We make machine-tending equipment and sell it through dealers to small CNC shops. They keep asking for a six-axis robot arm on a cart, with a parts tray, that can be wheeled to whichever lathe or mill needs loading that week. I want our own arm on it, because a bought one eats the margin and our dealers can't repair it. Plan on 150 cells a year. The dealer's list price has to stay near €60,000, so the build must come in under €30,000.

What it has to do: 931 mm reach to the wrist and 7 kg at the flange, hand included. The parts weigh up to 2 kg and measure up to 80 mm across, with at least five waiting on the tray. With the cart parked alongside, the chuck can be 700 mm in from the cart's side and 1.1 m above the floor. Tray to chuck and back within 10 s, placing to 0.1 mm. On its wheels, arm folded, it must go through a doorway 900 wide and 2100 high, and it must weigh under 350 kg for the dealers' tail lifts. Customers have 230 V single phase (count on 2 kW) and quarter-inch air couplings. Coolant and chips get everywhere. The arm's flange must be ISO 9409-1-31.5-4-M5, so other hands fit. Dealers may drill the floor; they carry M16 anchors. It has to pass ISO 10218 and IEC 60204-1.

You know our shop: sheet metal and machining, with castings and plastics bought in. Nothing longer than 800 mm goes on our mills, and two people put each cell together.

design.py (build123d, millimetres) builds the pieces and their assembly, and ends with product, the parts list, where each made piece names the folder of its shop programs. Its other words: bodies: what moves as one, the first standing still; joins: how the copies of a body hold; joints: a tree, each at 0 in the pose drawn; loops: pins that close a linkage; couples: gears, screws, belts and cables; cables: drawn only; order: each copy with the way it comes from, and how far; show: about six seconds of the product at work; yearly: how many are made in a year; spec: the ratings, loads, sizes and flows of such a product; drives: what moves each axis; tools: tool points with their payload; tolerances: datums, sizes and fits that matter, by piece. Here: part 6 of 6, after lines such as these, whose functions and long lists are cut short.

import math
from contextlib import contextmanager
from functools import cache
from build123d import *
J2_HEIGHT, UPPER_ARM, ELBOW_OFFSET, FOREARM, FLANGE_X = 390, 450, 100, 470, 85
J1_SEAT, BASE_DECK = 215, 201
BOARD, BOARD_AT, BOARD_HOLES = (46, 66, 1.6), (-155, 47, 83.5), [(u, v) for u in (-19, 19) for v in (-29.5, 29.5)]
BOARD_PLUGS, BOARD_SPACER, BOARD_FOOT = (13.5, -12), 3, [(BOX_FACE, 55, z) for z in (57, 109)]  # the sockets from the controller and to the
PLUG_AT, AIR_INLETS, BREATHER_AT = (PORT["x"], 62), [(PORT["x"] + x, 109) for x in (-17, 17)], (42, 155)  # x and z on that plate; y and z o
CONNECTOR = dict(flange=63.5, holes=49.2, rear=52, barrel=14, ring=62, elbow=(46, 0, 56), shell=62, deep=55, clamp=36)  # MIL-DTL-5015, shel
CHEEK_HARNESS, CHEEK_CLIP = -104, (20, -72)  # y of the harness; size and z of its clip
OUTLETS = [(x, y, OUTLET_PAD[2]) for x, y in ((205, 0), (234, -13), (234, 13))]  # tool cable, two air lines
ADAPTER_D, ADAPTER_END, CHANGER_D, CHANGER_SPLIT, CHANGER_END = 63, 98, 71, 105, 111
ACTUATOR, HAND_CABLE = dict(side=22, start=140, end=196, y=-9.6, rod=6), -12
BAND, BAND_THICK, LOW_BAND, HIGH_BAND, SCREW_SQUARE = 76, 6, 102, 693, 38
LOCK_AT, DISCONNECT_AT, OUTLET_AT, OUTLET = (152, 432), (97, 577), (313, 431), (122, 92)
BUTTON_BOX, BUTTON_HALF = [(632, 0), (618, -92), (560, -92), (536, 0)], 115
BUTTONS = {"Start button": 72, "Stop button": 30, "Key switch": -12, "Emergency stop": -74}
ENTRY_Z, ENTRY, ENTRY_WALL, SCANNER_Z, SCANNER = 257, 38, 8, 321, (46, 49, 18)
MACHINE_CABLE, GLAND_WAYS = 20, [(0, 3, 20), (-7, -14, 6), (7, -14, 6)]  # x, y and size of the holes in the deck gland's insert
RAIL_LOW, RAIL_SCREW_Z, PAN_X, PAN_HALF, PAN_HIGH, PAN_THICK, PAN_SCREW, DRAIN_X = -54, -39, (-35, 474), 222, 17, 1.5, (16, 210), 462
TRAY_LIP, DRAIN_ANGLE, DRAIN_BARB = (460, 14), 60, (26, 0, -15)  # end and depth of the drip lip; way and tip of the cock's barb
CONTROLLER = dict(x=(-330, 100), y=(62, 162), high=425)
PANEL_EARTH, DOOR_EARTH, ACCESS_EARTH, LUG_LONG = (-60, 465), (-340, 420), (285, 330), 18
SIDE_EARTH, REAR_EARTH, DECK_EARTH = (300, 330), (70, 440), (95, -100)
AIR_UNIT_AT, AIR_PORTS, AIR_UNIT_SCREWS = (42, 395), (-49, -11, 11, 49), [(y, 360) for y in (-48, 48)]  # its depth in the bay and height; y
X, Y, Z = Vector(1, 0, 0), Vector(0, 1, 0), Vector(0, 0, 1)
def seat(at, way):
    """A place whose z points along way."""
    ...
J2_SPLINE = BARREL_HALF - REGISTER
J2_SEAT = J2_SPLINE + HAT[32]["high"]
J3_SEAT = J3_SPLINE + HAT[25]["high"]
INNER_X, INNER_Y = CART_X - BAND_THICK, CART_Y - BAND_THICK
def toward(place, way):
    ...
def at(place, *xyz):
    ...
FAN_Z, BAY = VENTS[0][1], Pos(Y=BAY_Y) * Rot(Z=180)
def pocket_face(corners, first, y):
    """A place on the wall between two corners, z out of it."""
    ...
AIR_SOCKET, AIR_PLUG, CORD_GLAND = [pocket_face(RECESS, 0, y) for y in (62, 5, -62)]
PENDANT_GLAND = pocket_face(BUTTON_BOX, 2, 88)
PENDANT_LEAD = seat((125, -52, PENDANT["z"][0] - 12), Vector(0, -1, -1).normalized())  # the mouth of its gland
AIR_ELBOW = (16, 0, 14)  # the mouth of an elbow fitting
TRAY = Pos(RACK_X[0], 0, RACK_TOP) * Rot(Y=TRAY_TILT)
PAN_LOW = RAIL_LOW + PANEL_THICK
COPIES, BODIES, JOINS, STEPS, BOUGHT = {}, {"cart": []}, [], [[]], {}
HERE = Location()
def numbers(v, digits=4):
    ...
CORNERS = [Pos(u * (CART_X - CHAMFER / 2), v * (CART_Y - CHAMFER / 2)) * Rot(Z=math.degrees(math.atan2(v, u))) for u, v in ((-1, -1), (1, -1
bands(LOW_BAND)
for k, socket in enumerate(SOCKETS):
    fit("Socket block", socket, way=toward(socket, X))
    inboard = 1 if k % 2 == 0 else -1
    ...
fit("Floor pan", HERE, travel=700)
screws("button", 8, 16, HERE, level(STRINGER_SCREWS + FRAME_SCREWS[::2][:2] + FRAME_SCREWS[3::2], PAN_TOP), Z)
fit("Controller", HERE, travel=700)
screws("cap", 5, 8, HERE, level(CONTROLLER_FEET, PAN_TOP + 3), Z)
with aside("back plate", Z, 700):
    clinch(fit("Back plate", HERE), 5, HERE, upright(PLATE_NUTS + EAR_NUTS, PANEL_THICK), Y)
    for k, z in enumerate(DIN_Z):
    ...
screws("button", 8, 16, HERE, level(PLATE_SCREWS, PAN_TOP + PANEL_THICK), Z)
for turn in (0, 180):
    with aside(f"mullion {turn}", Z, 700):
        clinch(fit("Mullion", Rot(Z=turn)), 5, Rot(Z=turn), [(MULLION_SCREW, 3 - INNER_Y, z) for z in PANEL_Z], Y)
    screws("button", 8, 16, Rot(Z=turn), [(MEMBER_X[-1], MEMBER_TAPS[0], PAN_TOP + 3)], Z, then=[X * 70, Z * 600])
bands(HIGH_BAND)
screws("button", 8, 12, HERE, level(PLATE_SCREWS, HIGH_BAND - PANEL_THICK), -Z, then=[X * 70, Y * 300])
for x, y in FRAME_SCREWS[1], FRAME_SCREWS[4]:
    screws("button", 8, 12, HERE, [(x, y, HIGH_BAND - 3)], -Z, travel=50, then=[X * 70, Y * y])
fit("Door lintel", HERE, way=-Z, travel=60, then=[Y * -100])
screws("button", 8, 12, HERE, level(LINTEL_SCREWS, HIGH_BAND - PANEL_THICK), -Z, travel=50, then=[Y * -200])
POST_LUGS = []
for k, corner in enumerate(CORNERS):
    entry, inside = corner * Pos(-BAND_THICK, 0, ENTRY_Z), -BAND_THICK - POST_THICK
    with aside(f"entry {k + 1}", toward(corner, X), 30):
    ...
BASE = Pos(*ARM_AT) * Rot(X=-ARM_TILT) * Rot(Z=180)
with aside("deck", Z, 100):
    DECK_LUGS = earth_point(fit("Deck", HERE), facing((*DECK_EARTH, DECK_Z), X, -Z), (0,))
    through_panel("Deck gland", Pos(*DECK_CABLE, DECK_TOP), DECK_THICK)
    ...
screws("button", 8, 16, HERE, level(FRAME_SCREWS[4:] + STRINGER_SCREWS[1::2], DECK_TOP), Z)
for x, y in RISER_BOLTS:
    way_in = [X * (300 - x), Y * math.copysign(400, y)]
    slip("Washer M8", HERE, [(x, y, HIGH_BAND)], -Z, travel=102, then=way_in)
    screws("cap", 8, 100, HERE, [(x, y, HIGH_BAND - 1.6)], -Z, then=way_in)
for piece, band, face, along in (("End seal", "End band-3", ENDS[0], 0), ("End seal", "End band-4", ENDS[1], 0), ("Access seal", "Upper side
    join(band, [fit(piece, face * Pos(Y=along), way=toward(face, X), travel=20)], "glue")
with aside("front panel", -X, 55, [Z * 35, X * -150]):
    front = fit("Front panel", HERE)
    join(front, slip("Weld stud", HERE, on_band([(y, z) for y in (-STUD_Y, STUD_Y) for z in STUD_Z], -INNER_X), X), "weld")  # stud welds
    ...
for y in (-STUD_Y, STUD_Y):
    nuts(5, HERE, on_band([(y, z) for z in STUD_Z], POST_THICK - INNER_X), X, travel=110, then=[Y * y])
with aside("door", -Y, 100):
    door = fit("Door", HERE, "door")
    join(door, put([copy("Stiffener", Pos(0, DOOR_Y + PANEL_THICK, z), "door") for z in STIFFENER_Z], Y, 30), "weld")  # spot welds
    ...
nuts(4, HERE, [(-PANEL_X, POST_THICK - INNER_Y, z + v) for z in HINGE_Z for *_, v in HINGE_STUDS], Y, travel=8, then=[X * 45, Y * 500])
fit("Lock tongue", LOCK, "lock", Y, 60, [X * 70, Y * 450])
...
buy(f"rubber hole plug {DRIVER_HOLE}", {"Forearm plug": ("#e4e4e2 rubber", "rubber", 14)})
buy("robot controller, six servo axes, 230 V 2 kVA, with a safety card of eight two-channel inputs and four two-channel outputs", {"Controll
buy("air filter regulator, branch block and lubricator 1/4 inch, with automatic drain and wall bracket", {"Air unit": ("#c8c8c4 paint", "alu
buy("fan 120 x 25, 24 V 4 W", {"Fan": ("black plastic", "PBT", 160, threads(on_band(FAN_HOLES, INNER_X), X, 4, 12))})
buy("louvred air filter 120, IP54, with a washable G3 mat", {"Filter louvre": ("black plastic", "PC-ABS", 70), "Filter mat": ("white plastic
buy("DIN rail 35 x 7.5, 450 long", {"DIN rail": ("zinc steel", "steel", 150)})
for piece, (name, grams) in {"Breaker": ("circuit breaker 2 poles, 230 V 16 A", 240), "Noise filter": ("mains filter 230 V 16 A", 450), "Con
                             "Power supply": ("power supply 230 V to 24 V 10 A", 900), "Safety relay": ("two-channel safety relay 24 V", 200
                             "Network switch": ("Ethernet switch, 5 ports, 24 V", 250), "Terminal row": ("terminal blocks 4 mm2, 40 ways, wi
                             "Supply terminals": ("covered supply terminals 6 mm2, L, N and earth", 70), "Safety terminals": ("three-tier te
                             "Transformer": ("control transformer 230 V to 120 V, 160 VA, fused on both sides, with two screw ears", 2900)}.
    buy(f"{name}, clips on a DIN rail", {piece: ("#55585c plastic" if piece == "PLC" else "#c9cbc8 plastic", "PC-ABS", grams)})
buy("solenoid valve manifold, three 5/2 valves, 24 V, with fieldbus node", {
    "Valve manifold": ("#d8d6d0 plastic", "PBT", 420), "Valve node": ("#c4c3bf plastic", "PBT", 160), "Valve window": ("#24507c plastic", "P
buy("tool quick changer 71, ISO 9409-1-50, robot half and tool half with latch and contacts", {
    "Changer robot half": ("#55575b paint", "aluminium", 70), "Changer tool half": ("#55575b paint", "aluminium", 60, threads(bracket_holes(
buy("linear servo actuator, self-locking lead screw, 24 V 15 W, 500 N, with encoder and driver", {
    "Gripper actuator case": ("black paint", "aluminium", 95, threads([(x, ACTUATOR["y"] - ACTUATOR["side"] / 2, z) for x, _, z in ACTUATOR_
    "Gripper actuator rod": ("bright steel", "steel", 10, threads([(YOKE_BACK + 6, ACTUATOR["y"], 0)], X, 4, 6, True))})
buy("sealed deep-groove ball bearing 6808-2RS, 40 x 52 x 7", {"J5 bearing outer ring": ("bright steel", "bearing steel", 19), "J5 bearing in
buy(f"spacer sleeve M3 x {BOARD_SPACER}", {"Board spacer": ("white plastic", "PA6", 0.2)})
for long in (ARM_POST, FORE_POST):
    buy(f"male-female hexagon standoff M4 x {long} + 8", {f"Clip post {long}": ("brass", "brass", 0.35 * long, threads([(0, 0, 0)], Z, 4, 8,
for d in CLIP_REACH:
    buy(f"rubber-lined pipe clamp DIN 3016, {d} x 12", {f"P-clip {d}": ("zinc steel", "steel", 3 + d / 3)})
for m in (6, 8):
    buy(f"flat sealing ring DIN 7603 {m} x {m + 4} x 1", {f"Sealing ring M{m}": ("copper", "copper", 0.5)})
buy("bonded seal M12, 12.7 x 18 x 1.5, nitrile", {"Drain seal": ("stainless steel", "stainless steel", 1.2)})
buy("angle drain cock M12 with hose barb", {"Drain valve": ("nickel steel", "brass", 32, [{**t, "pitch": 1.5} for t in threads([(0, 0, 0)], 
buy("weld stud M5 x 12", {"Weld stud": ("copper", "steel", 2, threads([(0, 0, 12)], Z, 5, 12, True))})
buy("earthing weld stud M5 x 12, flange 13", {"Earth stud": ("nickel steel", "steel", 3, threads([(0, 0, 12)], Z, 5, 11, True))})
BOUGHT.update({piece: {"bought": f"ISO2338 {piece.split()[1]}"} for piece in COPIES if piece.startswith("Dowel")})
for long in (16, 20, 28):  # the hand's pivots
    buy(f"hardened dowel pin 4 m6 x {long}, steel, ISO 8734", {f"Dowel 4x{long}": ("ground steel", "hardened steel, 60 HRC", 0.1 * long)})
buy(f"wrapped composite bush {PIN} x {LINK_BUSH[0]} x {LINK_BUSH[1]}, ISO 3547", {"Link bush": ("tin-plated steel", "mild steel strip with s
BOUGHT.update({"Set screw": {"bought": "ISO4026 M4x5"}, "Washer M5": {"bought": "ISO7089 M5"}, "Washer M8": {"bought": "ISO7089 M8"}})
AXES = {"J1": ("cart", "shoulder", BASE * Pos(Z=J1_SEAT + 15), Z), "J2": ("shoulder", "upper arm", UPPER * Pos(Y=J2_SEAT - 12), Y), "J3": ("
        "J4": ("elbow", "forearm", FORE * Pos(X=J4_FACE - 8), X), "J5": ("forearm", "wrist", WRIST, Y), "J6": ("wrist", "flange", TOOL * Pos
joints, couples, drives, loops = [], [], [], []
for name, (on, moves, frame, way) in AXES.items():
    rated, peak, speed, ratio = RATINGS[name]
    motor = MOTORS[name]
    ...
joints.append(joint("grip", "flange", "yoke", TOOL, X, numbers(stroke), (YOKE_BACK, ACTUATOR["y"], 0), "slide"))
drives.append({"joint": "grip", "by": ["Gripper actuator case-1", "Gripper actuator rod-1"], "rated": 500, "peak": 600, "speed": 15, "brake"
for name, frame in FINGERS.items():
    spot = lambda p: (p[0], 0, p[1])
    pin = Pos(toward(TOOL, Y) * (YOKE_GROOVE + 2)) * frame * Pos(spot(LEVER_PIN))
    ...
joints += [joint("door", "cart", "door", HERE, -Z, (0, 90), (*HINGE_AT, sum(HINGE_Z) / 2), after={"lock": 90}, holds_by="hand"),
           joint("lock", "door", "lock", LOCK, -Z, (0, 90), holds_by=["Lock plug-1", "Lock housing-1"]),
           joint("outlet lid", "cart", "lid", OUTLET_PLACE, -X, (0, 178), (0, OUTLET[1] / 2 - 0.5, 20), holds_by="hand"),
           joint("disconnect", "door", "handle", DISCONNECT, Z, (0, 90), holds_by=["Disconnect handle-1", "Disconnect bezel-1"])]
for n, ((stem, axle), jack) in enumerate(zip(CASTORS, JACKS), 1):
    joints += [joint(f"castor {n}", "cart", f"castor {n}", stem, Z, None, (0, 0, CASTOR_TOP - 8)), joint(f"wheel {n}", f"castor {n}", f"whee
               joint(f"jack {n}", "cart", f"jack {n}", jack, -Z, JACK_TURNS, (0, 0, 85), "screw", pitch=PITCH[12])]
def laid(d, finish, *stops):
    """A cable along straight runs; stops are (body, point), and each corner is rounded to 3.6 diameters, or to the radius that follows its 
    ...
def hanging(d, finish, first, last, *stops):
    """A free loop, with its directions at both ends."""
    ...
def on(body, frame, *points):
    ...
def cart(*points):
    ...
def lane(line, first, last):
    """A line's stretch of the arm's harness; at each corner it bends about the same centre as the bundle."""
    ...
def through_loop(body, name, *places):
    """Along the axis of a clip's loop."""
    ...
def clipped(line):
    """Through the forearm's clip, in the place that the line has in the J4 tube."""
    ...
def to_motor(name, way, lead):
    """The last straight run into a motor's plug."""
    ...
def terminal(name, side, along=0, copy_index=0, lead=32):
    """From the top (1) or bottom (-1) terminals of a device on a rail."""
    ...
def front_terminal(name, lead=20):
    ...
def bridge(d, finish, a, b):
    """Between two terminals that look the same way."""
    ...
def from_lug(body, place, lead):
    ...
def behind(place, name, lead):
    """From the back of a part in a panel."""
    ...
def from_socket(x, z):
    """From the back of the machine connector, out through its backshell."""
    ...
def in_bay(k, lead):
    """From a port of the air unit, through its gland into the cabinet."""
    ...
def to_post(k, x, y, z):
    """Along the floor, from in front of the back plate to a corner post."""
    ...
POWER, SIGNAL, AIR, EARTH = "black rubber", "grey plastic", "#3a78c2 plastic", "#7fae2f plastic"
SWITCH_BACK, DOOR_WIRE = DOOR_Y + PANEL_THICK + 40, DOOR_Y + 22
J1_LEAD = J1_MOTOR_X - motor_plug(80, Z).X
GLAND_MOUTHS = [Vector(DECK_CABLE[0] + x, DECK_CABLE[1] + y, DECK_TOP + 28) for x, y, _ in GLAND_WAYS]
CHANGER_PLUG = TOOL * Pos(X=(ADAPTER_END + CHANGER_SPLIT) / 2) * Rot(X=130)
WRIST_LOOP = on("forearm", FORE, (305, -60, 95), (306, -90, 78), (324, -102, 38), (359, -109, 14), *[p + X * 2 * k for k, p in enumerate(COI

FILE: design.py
# Supply rails
#   230 V 16 A, single phase, from the supply lead: disconnect, breaker, filter, then the 24 V supply and, through two contactors in series, the controller (2 kVA, set to take 1.5 at most)
#   120 V 1.3 A, from the fused transformer behind the breaker: the outlet
#   24 V 10 A, from the power supply: PLC, switch, safety relay, guard sockets (1 A), contactor coils, fan, and the controller's logic, which passes it on to brakes (2 A), valves and gripper (1.5 A)
#   310 V DC link in the controller: six servo amplifiers; 5 V 1 A for the encoders, which keep their count without a battery
#   Earth, from the supply terminals to the terminal row: a 2.5 mm2 wire to the stud of each panel, the door, the deck and the recess, and to the earth bolt of each post. Each band is joined to a post's
#   nut plate or to a member by its serrated washer, and the members to the DIN rails by the back plate. Through the machine cable to the base's lug,
#   and on by 1.5 mm2 wires in the harness, from lug to lug of shoulder, upper arm, elbow and forearm, two in one crimp. Each motor's frame, and the wrist with J6's, also has the earth core of its cable.
# Loads, each with its driver or input and its cable. A motor's cable has three phases and earth, a brake pair, and two screened pairs for the encoder's 5 V and data, all in thin ETFE.
#   J1 and J2 motors, 5.3 A, 18 A peak: amplifiers 1 and 2, machine cable, the connector's 23 A poles (the seventh is earth), then an 8 mm cable each, with phases of 1 mm2
#   J3 motor, 2.6 A, 9 A peak: amplifier 3, 13 A poles, 7 mm cable, 0.5 mm2; J4, J5 and J6 motors, 0.8 A, 2.8 A peak: amplifiers 4 to 6, 13 A poles, a 6 mm cable each, 0.2 mm2
#   The forty 13 A poles take 12 phases, 12 data lines, 2 for 5 V, 8 for the brakes, 4 for the tool and 2 for screens
#   Brakes, 0.2 to 0.33 A: a 1 A fuse and a MOSFET switch on the brake board for each, worked by its own output of the controller, and back into the motor's cable; each is released alone from the pendant, also with the contactors open, to free a person or the hand
#   Encoders: the amplifiers' serial inputs
#   Emergency stops (the box's directly, the pendant's through the controller's safety card): both channels of the safety relay, which stops the arm, sets the brakes and drops both contactors
#   Protective stops, each in two channels from a guard socket through the safety terminals to its own input of the safety card: an area scanner at each scanner block, the tended machine's door and
#   emergency stop at the rear left post (the cell's own stop goes back to the machine there), and a gate switch at the front left. The guards are the site's; the arm runs in automatic only while
#   all are closed, and an open one stops it, takes its torque off and sets its brakes until the start button is pressed
#   Mode key, and the pendant's three-position enabling switch: two channels each, to the safety card; in teach mode the arm moves only while the switch is held in its middle, and at 250 mm/s at most
#   Start and stop: PLC inputs; fan: 24 V terminals; valves and gripper: the fieldbus node, on the tool cable
#   The valves are there for a user's pneumatic hand; with the electric one their ports stay plugged
cables = [
    laid(8, POWER, from_socket(-13, -3)[0], *on("cart", BASE, (PLUG_AT[0] - 13, -4, 59), (-110, -51, 72), (J1_LEAD, -54, 72, 25), (J1_LEAD, 0, 72, 25)), to_motor("J1", Z, 30)[1]),
    laid(8, POWER, *lane("J2", 0, 10), *on("upper arm", UPPER, (0, -102, 42)), *through_loop("upper arm", "J2", -42, 46), to_motor("J2", Y, 30)[1]),
    laid(7, POWER, *lane("J3", 0, 21), *on("elbow", ELBOW, (-33, -4, 108), (0, -48, 108)), to_motor("J3", X, 30)[1]),
    laid(6, POWER, *lane("J4", 0, 21), *on("elbow", ELBOW, (-26, 2, 108), (4.3, -38, 96.3)), to_motor("J4", Y, 20)[1]),
    laid(6, POWER, *lane("J5", 0, None), *clipped("J5"), *on("forearm", FORE, (262, -42.5, 0)), to_motor("J5", X, 20)[1]),
    laid(6, POWER, *lane("J6", 0, None), *clipped("J6"), *through_loop("forearm", "J6", -16, 62), *on("forearm", FORE, (382, -60, 52), (426, -57, -46), (FOREARM + 4, -74, -4, 18)),
         *on("wrist", WRIST, (6, -39, -2), (5, -10, 30.5)), *through_loop("wrist", "wrist", -10, 10)),
    laid(4, POWER, *lane("tool", 0, None), *on("forearm", FORE, (191, 0, 6), (OUTLETS[0][0], 0, 30), Vector(OUTLETS[0]) + Z * 16)),
    hanging(4, POWER, toward(FORE, Z), toward(FORE, X), *on("forearm", FORE, Vector(OUTLETS[0]) + Z * 16, (196, -12, 94), (201, -20, 114), (218, -22, 127), (242, -30, 126), (264, -42, 106), (284, -44, 100))),
    *[laid(6, AIR, *behind(place, "Air bulkhead", 38), *lane(line, 1, None), *clipped(line), *on("forearm", FORE, (*outlet[:2], 14), Vector(outlet) - Z * 5.5))
      for place, line, outlet in zip(INLET_PLACES, ("air 1", "air 2"), OUTLETS[1:])],
    *[laid(6, POWER, *on("forearm", FORE, Vector(x, y, z) + AIR_ELBOW, (280, y, z + AIR_ELBOW[2]))) for x, y, z in OUTLETS[1:]],
    *[laid(4.5, SIGNAL, *from_socket(-u, w), *on("cart", BASE, (-110, -50, z), (-191, -50, z), (-192, BOARD_AT[1] + 4.5, BOARD_AT[2] + v)), *on("cart", BOARD_PLACE, (18, v, 4.5)))
      for v, z, (u, w) in zip(BOARD_PLUGS, (97, 82), ((9, 11), (13, 6)))],
    laid(3, EARTH, *from_socket(-10, -10), *on("cart", BASE, (-105, -48, 60), (-146, -45, 60)), *from_lug("cart", BONDS["cart"], 16)[::-1]),
    laid(2.5, EARTH, *lane("earth", 0, 8), *on("shoulder", SHOULDER, (-16, -48, -118), (-16, -68, -130), (-16, -84, -130), (12, -84, -130)), from_lug("shoulder", BONDS["shoulder"], 0)[0]),
    laid(2.5, EARTH, from_lug("shoulder", BONDS["shoulder"], 0)[0], *on("shoulder", SHOULDER, (14, -88, -130), (11, CHEEK_HARNESS, -112)), *lane("earth", 9, 13), *from_lug("upper arm", BONDS["upper arm"], 14)[::-1]),
    laid(2.5, EARTH, *from_lug("upper arm", BONDS["upper arm"], 10), *on("upper arm", UPPER, (-4, -32, 156)), *lane("earth", 13, 21), *on("elbow", ELBOW, (-34, 0, 112), (33, -40, 110), (33, -62.5, 102)), *from_lug("elbow", BONDS["elbow"], 11)[::-1]),
    laid(2.5, EARTH, *from_lug("elbow", BONDS["elbow"], 14), *on("elbow", ELBOW, (36, -62.5, 102), (36, -38, 114), (-8, -10, 120), (-8, 4, 133)), *lane("earth", 22, None), *clipped("earth"),
         *on("forearm", FORE, (280, -48.5, 27), (350, -48.5, 27)), from_lug("forearm", BONDS["forearm"], 0)[0]),
    hanging(4, POWER, toward(FORE, -Y), toward(CHANGER_PLUG, -Z), *WRIST_LOOP),
    laid(3, POWER, *on("flange", TOOL, (CHANGER_END, HAND_CABLE, 0), (ACTUATOR["start"], HAND_CABLE, 0))),
    # between cabinet and arm
    # a drip loop hangs below the machine cable's entry into the controller
    laid(MACHINE_CABLE, POWER, *on("cart", PLUG, CONNECTOR["elbow"], Vector(CONNECTOR["elbow"]) + X * 25), *cart((*GLAND_MOUTHS[0] + Z * 66, 62)),
         *cart(GLAND_MOUTHS[0] - Z * 140, (360, 150, 480), (360, 112, 245), (225, 112, 245), (150, 112, 330), (CONTROLLER["x"][1], 112, 330))),
    # the arm's air is oil-free: it leaves the branch block, ahead of the lubricator
    *[laid(6, POWER, *on("cart", place, AIR_ELBOW, Vector(AIR_ELBOW) + X * (22 + 24 * k)), *cart(*[(330, 152, 950)] * k, (320 + 10 * k, 156 + 8 * k, 836 - 6 * k), (*tuple(mouth)[:2], 836 - 6 * k), (*tuple(mouth)[:2], 715), (160 + 14 * k, 90, 640)), *in_bay(1 + k, 75)[::-1])
      for k, (place, mouth) in enumerate(zip(INLET_PLACES, GLAND_MOUTHS[1:]))],
    # the supply, and the lubricated line to the socket for air tools, pass behind the controller and have no joint in the cabinet
    laid(6, AIR, *behind(AIR_PLUG, "Air plug", 30), *cart((-385, 190, 400), (320, 190, 395)), *in_bay(0, 89)[::-1]),
    laid(6, AIR, *behind(AIR_SOCKET, "Air socket", 50), *cart((-385, 198, 430), (250, 198, 430)), *in_bay(3, 130)[::-1]),
    # the water separator drains outside the cart
    laid(6, "clear", *on("cart", BAY, *[(x - INNER_X, -21, z) for x, z in ((AIR_UNIT_AT[0], AIR_UNIT_AT[1] - 105), (AIR_UNIT_AT[0], 268), (-22, 245), (-22, 110))])),
    # the drain hose leads over the deck's edge, to the sump of the machine that is tended
    laid(10, "clear", *on("cart", DRAIN, DRAIN_BARB, Vector(DRAIN_BARB) + X * 35), *cart((42, 150, 788), (42, 272, 784), (42, 272, 420))),
    # the supply lead, which is wired in on site, and the pendant's cable
    hanging(10, POWER, toward(CORD_GLAND, Z), -Z, ("cart", at(CORD_GLAND, 0, 0, 22)), *cart((-512, -48, 272), (-540, 10, 170), (-542, 36, 84))),
    hanging(6, "#d9a08c plastic", toward(PENDANT_GLAND, Z), toward(CORNERS[0] * PENDANT_LEAD, -Z), ("cart", at(PENDANT_GLAND, 0, 0, 16)), *cart((-556, 80, 484), (-560, 20, 460), (-560, -70, 482), (-560, -170, 532)), *on("cart", CORNERS[0] * PENDANT_LEAD, (0, 0, 0))),
    # mains
    laid(10, POWER, ("cart", at(CORD_GLAND, 0, 0, 22)), behind(CORD_GLAND, "Cord gland", 45)[1], *cart((-350, -45, 400), (-265, -18, 350)), terminal("Supply terminals", 1)[0]),
    bridge(4, EARTH, terminal("Supply terminals", 1, 11, lead=18), terminal("Terminal row", 1, -115, lead=18)),
    laid(7, POWER, *terminal("Supply terminals", -1, lead=38), *cart((-235, -180, 205), (-385, -190, 225), (-385, -190, 330)),
         *on("door", HERE, (-385, DOOR_WIRE, 500), (DISCONNECT_AT[0], SWITCH_BACK, 500), (DISCONNECT_AT[0], SWITCH_BACK, DISCONNECT_AT[1] - 35))),
    laid(7, POWER, *on("door", HERE, (DISCONNECT_AT[0], SWITCH_BACK, DISCONNECT_AT[1] + 35), (DISCONNECT_AT[0], SWITCH_BACK, 660), (-375, DOOR_WIRE + 5, 660), (-375, DOOR_WIRE + 5, 560)),
         *cart((-370, -215, 500), (-340, -140, 500), (-340, -140, 675), (0, -70, 678)), *terminal("Breaker", 1, lead=45)[::-1]),
    bridge(6, POWER, terminal("Breaker", -1), terminal("Noise filter", -1)),
    bridge(6, POWER, terminal("Noise filter", 1, -15), terminal("Contactor", 1, 10)),
    bridge(6, POWER, terminal("Contactor", -1), terminal("Contactor", -1, 0, 1)),
    laid(6, POWER, *terminal("Contactor", 1, -10, 1, 42), *cart((-318, -34, 672), (-318, -34, 520), (-318, CONTROLLER["y"][0], 520))),
    laid(4, POWER, *terminal("Noise filter", 1, 15, lead=42), *terminal("Power supply", 1, lead=29)[::-1]),
    laid(4, EARTH, *terminal("Terminal row", -1, -115, lead=45), *cart((-250, -60, 200), (-360, -60, 200), (-360, -10, 465)), *from_lug("cart", PANEL_LUGS[0], 32)[::-1]),
    # the door's earth wire hangs in a loop, which the open door doesn't use up
    laid(4, EARTH, *from_lug("cart", PANEL_LUGS[1], 18), *cart((-455, -120, 462), (-450, -135, 372), (-420, -172, 372), (-408, -185, 425)), *from_lug("door", DOOR_LUGS[0], 22)[::-1]),
    laid(4, EARTH, *terminal("Terminal row", -1, 85, lead=42), *cart((200, -120, 210), (ACCESS_EARTH[0], -200, 230)), *from_lug("cart", ACCESS_LUGS[0], 40)[::-1]),
    laid(4, EARTH, *terminal("Terminal row", -1, 75, lead=48), *cart((250, -30, 200), (470, REAR_EARTH[0], 230)), *from_lug("cart", REAR_LUGS[0], 40)[::-1]),
    laid(4, EARTH, *terminal("Terminal row", -1, 95, lead=36), *cart((230, -18, 210), (SIDE_EARTH[0], 200, 230)), *from_lug("cart", SIDE_LUGS[0], 40)[::-1]),
    laid(4, EARTH, *terminal("Terminal row", 1, 85, lead=45), *cart((135, DECK_EARTH[1], 345)), *from_lug("cart", DECK_LUGS[0], 22)[::-1]),
    laid(4, EARTH, *terminal("Terminal row", -1, -107, lead=40), *cart((-250, -70, 206), (-405, -30, 206)), *from_lug("cart", RECESS_LUGS[0], 30)[::-1]),
    *[laid(4, EARTH, *terminal("Terminal row", -1, along, lead=54), *to_post(k, along - 100, -95 + 5 * k, 192)[:-1], *cart(at(CORNERS[k], -70, -18, 196)), *from_lug("cart", lug, 17)[::-1])
      for k, (lug, along) in enumerate(zip(POST_LUGS, (-99, 105, 113, -91)))],
    laid(4, POWER, terminal("Breaker", -1, 10)[0], terminal("Transformer", 1, 20)[0]),
    laid(4, POWER, *terminal("Transformer", -1, 20, lead=22), *cart((OUTLET_AT[0], -120, 230), (OUTLET_AT[0], -120, OUTLET_AT[1]), (OUTLET_AT[0], 33 - INNER_Y, OUTLET_AT[1]))),
    # 24 V and signals
    laid(4, SIGNAL, *terminal("Power supply", -1, 20, lead=20), *cart((-190, -18, 490), (-190, -18, 370)), *terminal("Terminal row", 1, -70)[::-1]),
    laid(4, SIGNAL, *terminal("Terminal row", 1, 20), terminal("PLC", -1)[0]),
    laid(4, SIGNAL, *terminal("Terminal row", 1, 100), *terminal("Safety relay", -1)[::-1]),
    laid(4, SIGNAL, *terminal("Terminal row", 1, 112, lead=32), *cart((200, -60, 330), (430, -60, FAN_Z), (INNER_X - 25, -59, FAN_Z + 40))),
    laid(4, SIGNAL, *terminal("Safety relay", 1, lead=20), *terminal("Contactor", -1, 16, lead=48)[::-1]),
    laid(4, SIGNAL, *terminal("Safety relay", 1, 6, lead=30), *terminal("Contactor", -1, -14, 1, 40)[::-1]),
    laid(4, SIGNAL, *front_terminal("Safety relay"), *cart((-318, -135, 478), (-318, CONTROLLER["y"][0], 478))),
    laid(4, SIGNAL, *front_terminal("Power supply"), *cart((-326, -135, 540), (-326, CONTROLLER["y"][0], 540))),
    laid(4, SIGNAL, *front_terminal("Network switch", 45), *cart((OUTLET_AT[0] - 20, -125, 415), (OUTLET_AT[0] - 20, 33 - INNER_Y, 415))),
    bridge(4, SIGNAL, terminal("PLC", -1, -60), terminal("Network switch", -1, lead=20)),
    laid(4, SIGNAL, *terminal("Network switch", 1, lead=18), *cart((-318, -26, 503), (-318, CONTROLLER["y"][0], 503))),
    *[laid(4, SIGNAL, *behind(pocket_face(BUTTON_BOX, 0, y), name, 15), *cart((-400, y, 560), (-350, -50 - 5 * k, 494)), *end[::-1])
      for k, ((name, y), end) in enumerate(zip(BUTTONS.items(), (terminal("PLC", 1, -60, lead=19), terminal("PLC", 1, -40, lead=19), terminal("Safety terminals", 1, -10, lead=34), terminal("Safety relay", 1, -6, lead=16))))],
    *[laid(5, SIGNAL, *terminal("Safety terminals", -1, along, lead=40), *cart((along + 22, -118 - 6 * k, 366)), *to_post(k, along + 22, -118 - 6 * k, 199),
           *behind(corner * seat((ENTRY_WALL / 2 - BAND_THICK, 0, ENTRY_Z), X), "Guard socket", 30)[::-1]) for k, (corner, along) in enumerate(zip(CORNERS, (-5, 5, 15, -15)))],
    laid(7, SIGNAL, *front_terminal("Safety terminals", 103), *cart((-331, -145, 490), (-331, -40, 490), (-324, CONTROLLER["y"][0], 490))),
    laid(6, "#d9a08c plastic", ("cart", at(PENDANT_GLAND, 0, 0, 16)), behind(PENDANT_GLAND, "Small gland", 26)[1], *cart((-420, 95, 570), (CONTROLLER["x"][0], 110, 560))),
]

# The reducers' seats that are too wide for the boring head are milled to size and gauged: a point on the axis of each
SEATS = {"Base": [(0, 0, J1_SEAT - 7)], "Shoulder": [(0, J2_SEAT - 7, 0)], "Upper arm": [(0, J2_SPLINE + 1, 0), (0, J3_SEAT - 7, UPPER_ARM)]}

# The arm picks a part from the tray, swings to the machine, sets the part into the chuck and comes back: J1 to J6, grip, seconds
CYCLE = [(11, -14, 23, -49, -12, 54, 1.5, 0.7), (8, -2, 21, -80, -18, 83, 1.5, 0.6), (8, -2, 21, -80, -18, 83, -6, 0.4), (5, -14, 8, -49, -12, 54, -6, 0.6),
         (-97, 25, -40, -95, -131, 38, -6, 1.5), (-90, 24, -39, -91, -126, 128, -6, 0.6), (-90, 24, -39, -91, -126, 128, 1.5, 0.3), (-60, -5, -20, -40, -60, 60, 1.5, 0.7), (0, 0, 0, 0, 0, 0, 0, 0.8)]

product = {
    "name": "Mobile machine-tending cell with a six-axis robot arm",
    "yearly": 150,
    "pieces": {**{piece: {"folder": piece.lower().replace(" ", "_"), "material": material, "finish": finish} for (material, finish), pieces in MADE.items() for piece in pieces}, **BOUGHT},
    "bodies": BODIES,
    "joins": JOINS,
    "joints": joints,
    "loops": loops,
    "couples": couples,
    "drives": drives,
    # The 7 kg are the arm's rating at its flange, and include the hand; the hand itself holds parts of up to 2 kg.
    "tools": [{"on": "Tool flange-1", "at": numbers(at(TOOL, FLANGE_X, 0, 0)), "payload_kg": 7}],
    "cables": cables,
    "order": STEPS[0],
    "show": [{"move": dict(zip([*AXES, "grip"], pose)), "seconds": seconds} for *pose, seconds in CYCLE],
    "tolerances": {**{piece: {"general": "ISO 2768-mK", "features": [{"at": numbers(spot), "size": "H7"} for spot in spots]} for piece, spots in SEATS.items()},
                   "together": [["Gripper bracket", "Gripper body"], ["Upper arm", "Upper arm cover"]]},
    "spec": {"grams": 292000, "volts": 230, "watts": 2000,
             "flows": [{"of": "water", "bar": 0, "in": numbers(at(TRAY, DRAIN_X, 0, PAN_LOW + PAN_THICK)), "out": numbers(at(DRAIN, Vector(DRAIN_BARB) - X * 2)), "bore": 5}]},
}
